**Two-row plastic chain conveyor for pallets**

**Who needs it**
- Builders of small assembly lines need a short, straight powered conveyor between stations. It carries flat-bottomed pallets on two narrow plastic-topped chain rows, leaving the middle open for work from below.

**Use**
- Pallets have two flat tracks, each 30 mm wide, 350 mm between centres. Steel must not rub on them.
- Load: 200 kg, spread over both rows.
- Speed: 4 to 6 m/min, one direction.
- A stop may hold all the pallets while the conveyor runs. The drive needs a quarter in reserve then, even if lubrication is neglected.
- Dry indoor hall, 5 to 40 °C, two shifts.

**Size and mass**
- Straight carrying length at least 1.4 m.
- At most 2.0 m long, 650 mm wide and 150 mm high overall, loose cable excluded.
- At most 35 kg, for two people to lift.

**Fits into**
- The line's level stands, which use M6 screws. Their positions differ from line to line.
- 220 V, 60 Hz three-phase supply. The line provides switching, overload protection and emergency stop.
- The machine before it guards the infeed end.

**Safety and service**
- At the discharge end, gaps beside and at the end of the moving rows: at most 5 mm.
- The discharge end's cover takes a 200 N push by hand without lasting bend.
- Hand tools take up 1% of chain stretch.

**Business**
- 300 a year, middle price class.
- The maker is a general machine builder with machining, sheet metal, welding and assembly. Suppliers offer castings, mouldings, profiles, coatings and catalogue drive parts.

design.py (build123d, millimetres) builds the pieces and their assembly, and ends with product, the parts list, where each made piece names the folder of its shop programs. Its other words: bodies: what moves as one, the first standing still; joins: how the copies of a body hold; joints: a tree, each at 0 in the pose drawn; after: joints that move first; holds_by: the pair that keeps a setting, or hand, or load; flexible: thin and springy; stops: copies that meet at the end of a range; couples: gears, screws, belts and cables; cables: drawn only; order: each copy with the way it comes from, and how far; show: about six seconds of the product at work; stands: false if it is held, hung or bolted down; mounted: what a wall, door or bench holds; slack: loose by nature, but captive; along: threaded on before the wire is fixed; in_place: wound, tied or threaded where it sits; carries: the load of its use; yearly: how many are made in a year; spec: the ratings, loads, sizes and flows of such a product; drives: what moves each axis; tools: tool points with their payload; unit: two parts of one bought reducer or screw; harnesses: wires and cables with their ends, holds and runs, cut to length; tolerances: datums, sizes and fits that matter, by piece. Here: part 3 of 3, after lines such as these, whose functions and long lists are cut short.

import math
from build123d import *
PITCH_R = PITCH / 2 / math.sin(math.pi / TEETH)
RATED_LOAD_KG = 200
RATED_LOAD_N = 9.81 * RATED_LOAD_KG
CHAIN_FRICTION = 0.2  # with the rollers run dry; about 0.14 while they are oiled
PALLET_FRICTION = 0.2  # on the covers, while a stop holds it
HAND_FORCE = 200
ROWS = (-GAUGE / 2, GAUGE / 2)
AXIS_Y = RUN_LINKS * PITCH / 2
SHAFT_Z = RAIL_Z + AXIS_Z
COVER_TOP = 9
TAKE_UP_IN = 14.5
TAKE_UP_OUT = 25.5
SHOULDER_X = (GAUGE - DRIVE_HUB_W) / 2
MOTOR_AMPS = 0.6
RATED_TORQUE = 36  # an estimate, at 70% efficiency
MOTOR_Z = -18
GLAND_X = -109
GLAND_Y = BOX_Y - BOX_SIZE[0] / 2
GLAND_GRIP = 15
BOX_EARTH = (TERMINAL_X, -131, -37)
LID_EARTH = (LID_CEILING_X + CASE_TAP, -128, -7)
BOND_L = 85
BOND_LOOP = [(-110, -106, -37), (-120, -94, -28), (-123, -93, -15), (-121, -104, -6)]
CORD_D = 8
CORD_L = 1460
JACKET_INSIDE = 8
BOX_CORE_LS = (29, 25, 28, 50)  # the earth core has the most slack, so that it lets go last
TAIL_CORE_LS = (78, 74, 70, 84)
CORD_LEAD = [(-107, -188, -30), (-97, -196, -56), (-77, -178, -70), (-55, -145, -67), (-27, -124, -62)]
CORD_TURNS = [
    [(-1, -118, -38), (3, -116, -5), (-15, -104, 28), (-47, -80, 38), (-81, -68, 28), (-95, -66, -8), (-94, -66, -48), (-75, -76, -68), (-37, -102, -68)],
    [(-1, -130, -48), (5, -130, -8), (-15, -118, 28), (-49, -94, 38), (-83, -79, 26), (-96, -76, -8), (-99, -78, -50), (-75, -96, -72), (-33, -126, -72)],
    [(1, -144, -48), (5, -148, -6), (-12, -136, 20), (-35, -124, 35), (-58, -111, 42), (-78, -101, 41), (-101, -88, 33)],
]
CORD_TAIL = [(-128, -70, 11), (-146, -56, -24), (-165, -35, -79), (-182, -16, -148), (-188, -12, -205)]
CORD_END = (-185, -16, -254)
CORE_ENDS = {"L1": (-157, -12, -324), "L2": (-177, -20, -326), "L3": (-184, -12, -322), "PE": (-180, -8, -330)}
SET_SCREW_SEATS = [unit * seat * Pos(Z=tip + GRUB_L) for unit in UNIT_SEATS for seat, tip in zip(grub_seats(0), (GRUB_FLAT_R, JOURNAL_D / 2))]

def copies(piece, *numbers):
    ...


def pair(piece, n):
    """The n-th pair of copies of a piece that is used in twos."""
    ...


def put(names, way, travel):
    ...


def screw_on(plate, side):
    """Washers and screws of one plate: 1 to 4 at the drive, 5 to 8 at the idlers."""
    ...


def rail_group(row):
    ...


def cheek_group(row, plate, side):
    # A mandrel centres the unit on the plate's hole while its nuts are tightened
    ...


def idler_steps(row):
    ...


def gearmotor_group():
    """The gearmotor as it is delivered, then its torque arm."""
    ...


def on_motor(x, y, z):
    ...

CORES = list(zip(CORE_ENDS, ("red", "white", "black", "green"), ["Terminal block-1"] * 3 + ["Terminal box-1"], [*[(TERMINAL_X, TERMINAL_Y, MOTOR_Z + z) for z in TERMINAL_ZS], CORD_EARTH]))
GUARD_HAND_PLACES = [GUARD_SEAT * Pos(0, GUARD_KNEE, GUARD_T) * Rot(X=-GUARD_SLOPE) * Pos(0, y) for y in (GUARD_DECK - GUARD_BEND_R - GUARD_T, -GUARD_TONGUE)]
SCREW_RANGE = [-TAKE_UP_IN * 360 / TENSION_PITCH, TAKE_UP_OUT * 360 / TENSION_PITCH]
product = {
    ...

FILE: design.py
    # The payload lies on the covers, spread along both top runs
    "tools": [{"on": f"Top wear strip-{row}", "at": [x, 0, SHAFT_Z + PITCH_R + COVER_TOP], "payload_kg": RATED_LOAD_KG / 2} for row, x in enumerate(ROWS, 1)],

    # Supply: 220 V three-phase, 0.6 A, from the line's isolator, fuses, emergency stop, contactor and overload relay.
    # The one load is the gear motor, to whose current the relay is set; the cord takes L1, L2 and L3 to its terminals U, V and W, and PE to its earth screw.
    # A lead of its own earths the terminal lid.
    "harnesses": [{
        "name": "Supply cord", "after": "Earth screw-1",
        "ends": {
            **{net: {"on": seat, "by": "ring M4", "at": on_motor(*at), "out": [0, -1, 0], "row": [-1, 0, 0]} for net, _, seat, at in CORES},
            "box": {"by": "strip", "at": on_motor(GLAND_X, GLAND_Y + JACKET_INSIDE, MOTOR_Z), "along": [0, 1, 0]},
            "tail": {"by": "strip", "at": on_motor(*CORD_END), "along": [0, 0, -1]},
            **{f"line {net}": {"by": "open", "at": on_motor(*at), "out": [0, 0, 1]} for net, at in CORE_ENDS.items()},
        },
        "holds": {"gland": {"by": "Cable gland-1", "at": on_motor(GLAND_X, GLAND_Y - GLAND_GRIP, MOTOR_Z), "along": [0, -1, 0]}},
        "runs": [
            ["box", JACKET_INSIDE + GLAND_GRIP, "gland", CORD_L, *[on_motor(*at) for part in (CORD_LEAD, *CORD_TURNS, CORD_TAIL) for at in part], "tail"],
            *[["box", length, net] for net, length in zip(CORE_ENDS, BOX_CORE_LS)],
            *[["tail", length, f"line {net}"] for net, length in zip(CORE_ENDS, TAIL_CORE_LS)],
        ],
        "cables": [{"kind": "4x1.5 cable", "d": CORD_D, "from": "box", "to": "tail", "cores": [[net, str(pin), str(pin), colour, MOTOR_AMPS] for pin, (net, colour, _, _) in enumerate(CORES, 1)]}],
        "wires": [[net, f"{strip}.{pin}", f"{end}.1", f"1.5 mm2 {colour}", MOTOR_AMPS] for pin, (net, colour, _, _) in enumerate(CORES, 1) for strip, end in (("box", net), ("tail", f"line {net}"))],
    }, {
        "name": "Lid bonding lead", "after": "Earth screw-2",
        "ends": {
            "box": {"on": "Terminal box-1", "by": "ring M4", "at": on_motor(*BOX_EARTH), "out": [0, 1, 0], "row": [-1, 0, 0]},
            "lid": {"on": "Terminal lid-1", "by": "ring M4", "at": on_motor(*LID_EARTH), "out": [0, 1, 0], "row": [1, 0, 0]},
        },
        "runs": [["box", BOND_L, *[on_motor(*at) for at in BOND_LOOP], "lid"]],
        "wires": [["PE", "box.1", "lid.1", "1.5 mm2 green-yellow"]],
    }],
    "order": [
        rail_group(1), rail_group(2), cheek_group(1, "Drive plate left-1", -1), cheek_group(2, "Drive plate right-1", 1),
        {"put": ["@rail 1"]},
        put(["Inner drive plate-1"], (1, 0, 0), 30), *screw_on(2, 1),
        # Everything slides onto the shaft by hand; the inner plates' holes are centred on it before their screws are tightened
        put(["Drive shaft-1"], (1, 0, 0), 150),
        put(["Sprocket key-1"], (0, 0, 1), 50),
        put(["Drive sprocket-1"], (-1, 0, 0), 140),
        put(["Circlip-1"], (-1, 0, 0), 110),
        put(["@cheek 1"], (-1, 0, 0), 120), *screw_on(1, -1),
        put(["Inner drive plate-2"], (1, 0, 0), 80),
        put(["Sprocket key-2"], (0, 0, 1), 50),
        put(["Drive sprocket-2"], (1, 0, 0), 70),
        put(["Circlip-2"], (1, 0, 0), 40),
        put(["@rail 2"], (1, 0, 0), 80), *screw_on(3, -1),
        put(["@cheek 2"], (1, 0, 0), 40), *screw_on(4, 1),
        # The first sprocket is lined up with its rail, and the shaft locked there; the far ring is locked last, with the rails at their gauge, so that no thrust is shut in
        *[{"put": [f"Set screw-{n}"], "path": [list(seat.z_axis.direction * 12), [math.copysign(20, seat.position.X), 0, 0]]} for n, seat in enumerate(SET_SCREW_SEATS, 1)],
        put(["Bearing cap-1"], (1, 0, 0), 20),
        *idler_steps(1), *idler_steps(2),
        # Each chain is threaded through its rail and closed at its connecting link, whose two covers are snapped on last
        *[{"put": [chain], "in_place": "threaded"} for chain in pair("Roller chain", 1)],
        # The arm's bush stays slack in its slot until the gearmotor sits on the shaft
        *[put([name], (-1, 0, 0), 40) for name in ("Arm bush-1", "Spring washer-19", "Arm screw-1")],
        put(["Motor key-1"], (0, 0, 1), 50),
        {"group": "bracket", "steps": [{"put": ["Motor bracket-1"]}, put(pair("Clinch nut", 1), (1, 0, 0), 40)]},
        gearmotor_group(), put(["@gearmotor"], (-1, 0, 0), 110),
        *[put([name], (-1, 0, 0), 30) for name in ("End washer-1", "End lock washer-1", "End screw-1")],
        put(["Shaft cap-1"], (-1, 0, 0), 20),
        put(pair("Cover screw", 1), (-1, 0, 0), 20),
        put(["Cable gland-1"], (0, -1, 0), 70),
        put(["Lid gasket-1"], (-1, 0, 0), 20),
        put(pair("Earth lock washer", 1), (-1, 0, 0), 40),
        put([*copies("Terminal screw", 1, 2, 3), *pair("Earth screw", 1)], (-1, 0, 0), 40),
        {"group": "lid", "steps": [{"put": ["Terminal lid-1"]}, *[put([name], (1, 0, 0), 20) for name in ("Earth lock washer-3", "Earth screw-3")]]},
        put(["@lid"], (-1, 0, 0), 20),
        put(pair("Lid lock washer", 1), (-1, 0, 0), 20),
        put(pair("Cover screw", 2), (-1, 0, 0), 20),
        # Its skirt leans in, so it comes down in front of the drive plates and is pushed back
        {"put": ["Guard-1"], "path": [[0, 20, 20], [0, 0, 150]]},
        put(copies("Guard washer", 1, 2, 3, 4), (0, 0, 1), 20),
        put(copies("Lock washer", 1, 2, 3, 4), (0, 0, 1), 20),
        put(copies("Guard screw", 1, 2, 3, 4), (0, 0, 1), 30),
    ],
    "show": [
        {"move": {"drive": 360}, "seconds": 3.6, "steady": True},
        {"move": {"tension screw 1": SCREW_RANGE[0], "tension screw 3": SCREW_RANGE[0]}, "seconds": 1.2},
        {"move": {"tension screw 1": 0, "tension screw 3": 0}, "seconds": 1.2},
    ],
    # The pallets lie on the covers of both top runs, whose rollers pass the load to the wear strips
    "carries": [{"on": pair("Roller chain", 1), "newtons": RATED_LOAD_N}],
    # It has no legs: each rail is bolted to the line's stands by the spare nuts in its outer slot
    "stands": False,
    "mounted": ["Rail-1", "Rail-2"],
    # The mass is an estimate, with the gearhead's grease; the drive works hardest while a stop holds the whole load, which on dry rollers takes all its rated torque
    "spec": {
        "size": [1784, 584, None], "grams": 30900, "volts": 220, "watts": 90,
        "work": [{"drive": "drive", "by": "motor", "out": "idler 1", "travel": 360, "newtons": (CHAIN_FRICTION + PALLET_FRICTION) * RATED_LOAD_N * PITCH_R, "rated": 1000 * RATED_TORQUE},
                 {"drive": "tension screw 1", "by": "hand", "out": "take-up 1", "travel": TAKE_UP_IN + TAKE_UP_OUT, "newtons": 300}],
        "loads": [{"joint": "drive", "newton_metres": RATED_TORQUE}, *[{"on": "Guard-1", "newtons": HAND_FORCE, "way": [0, 0, -1], "at": list(place.position)} for place in GUARD_HAND_PLACES]],
        "mates": [["Drive shaft-1", "keyed shaft 15", on_motor(0, 0, 0), [-1, 0, 0]], ["Hollow shaft-1", "keyed hub 15"], ["Drive sprocket-1", "keyed hub 20"],
                  *[["Drive shaft-1", "keyed shaft 20", [side * SHOULDER_X, AXIS_Y, SHAFT_Z], [side, 0, 0]] for side in (-1, 1)],
                  ["Idler axle-1", "shaft seat 6004"], ["Idler sprocket-1", "housing seat 6004"], ["Rail-1", "nut slot 6.2"], ["Rail-2", "nut slot 6.2"]],
    },
}
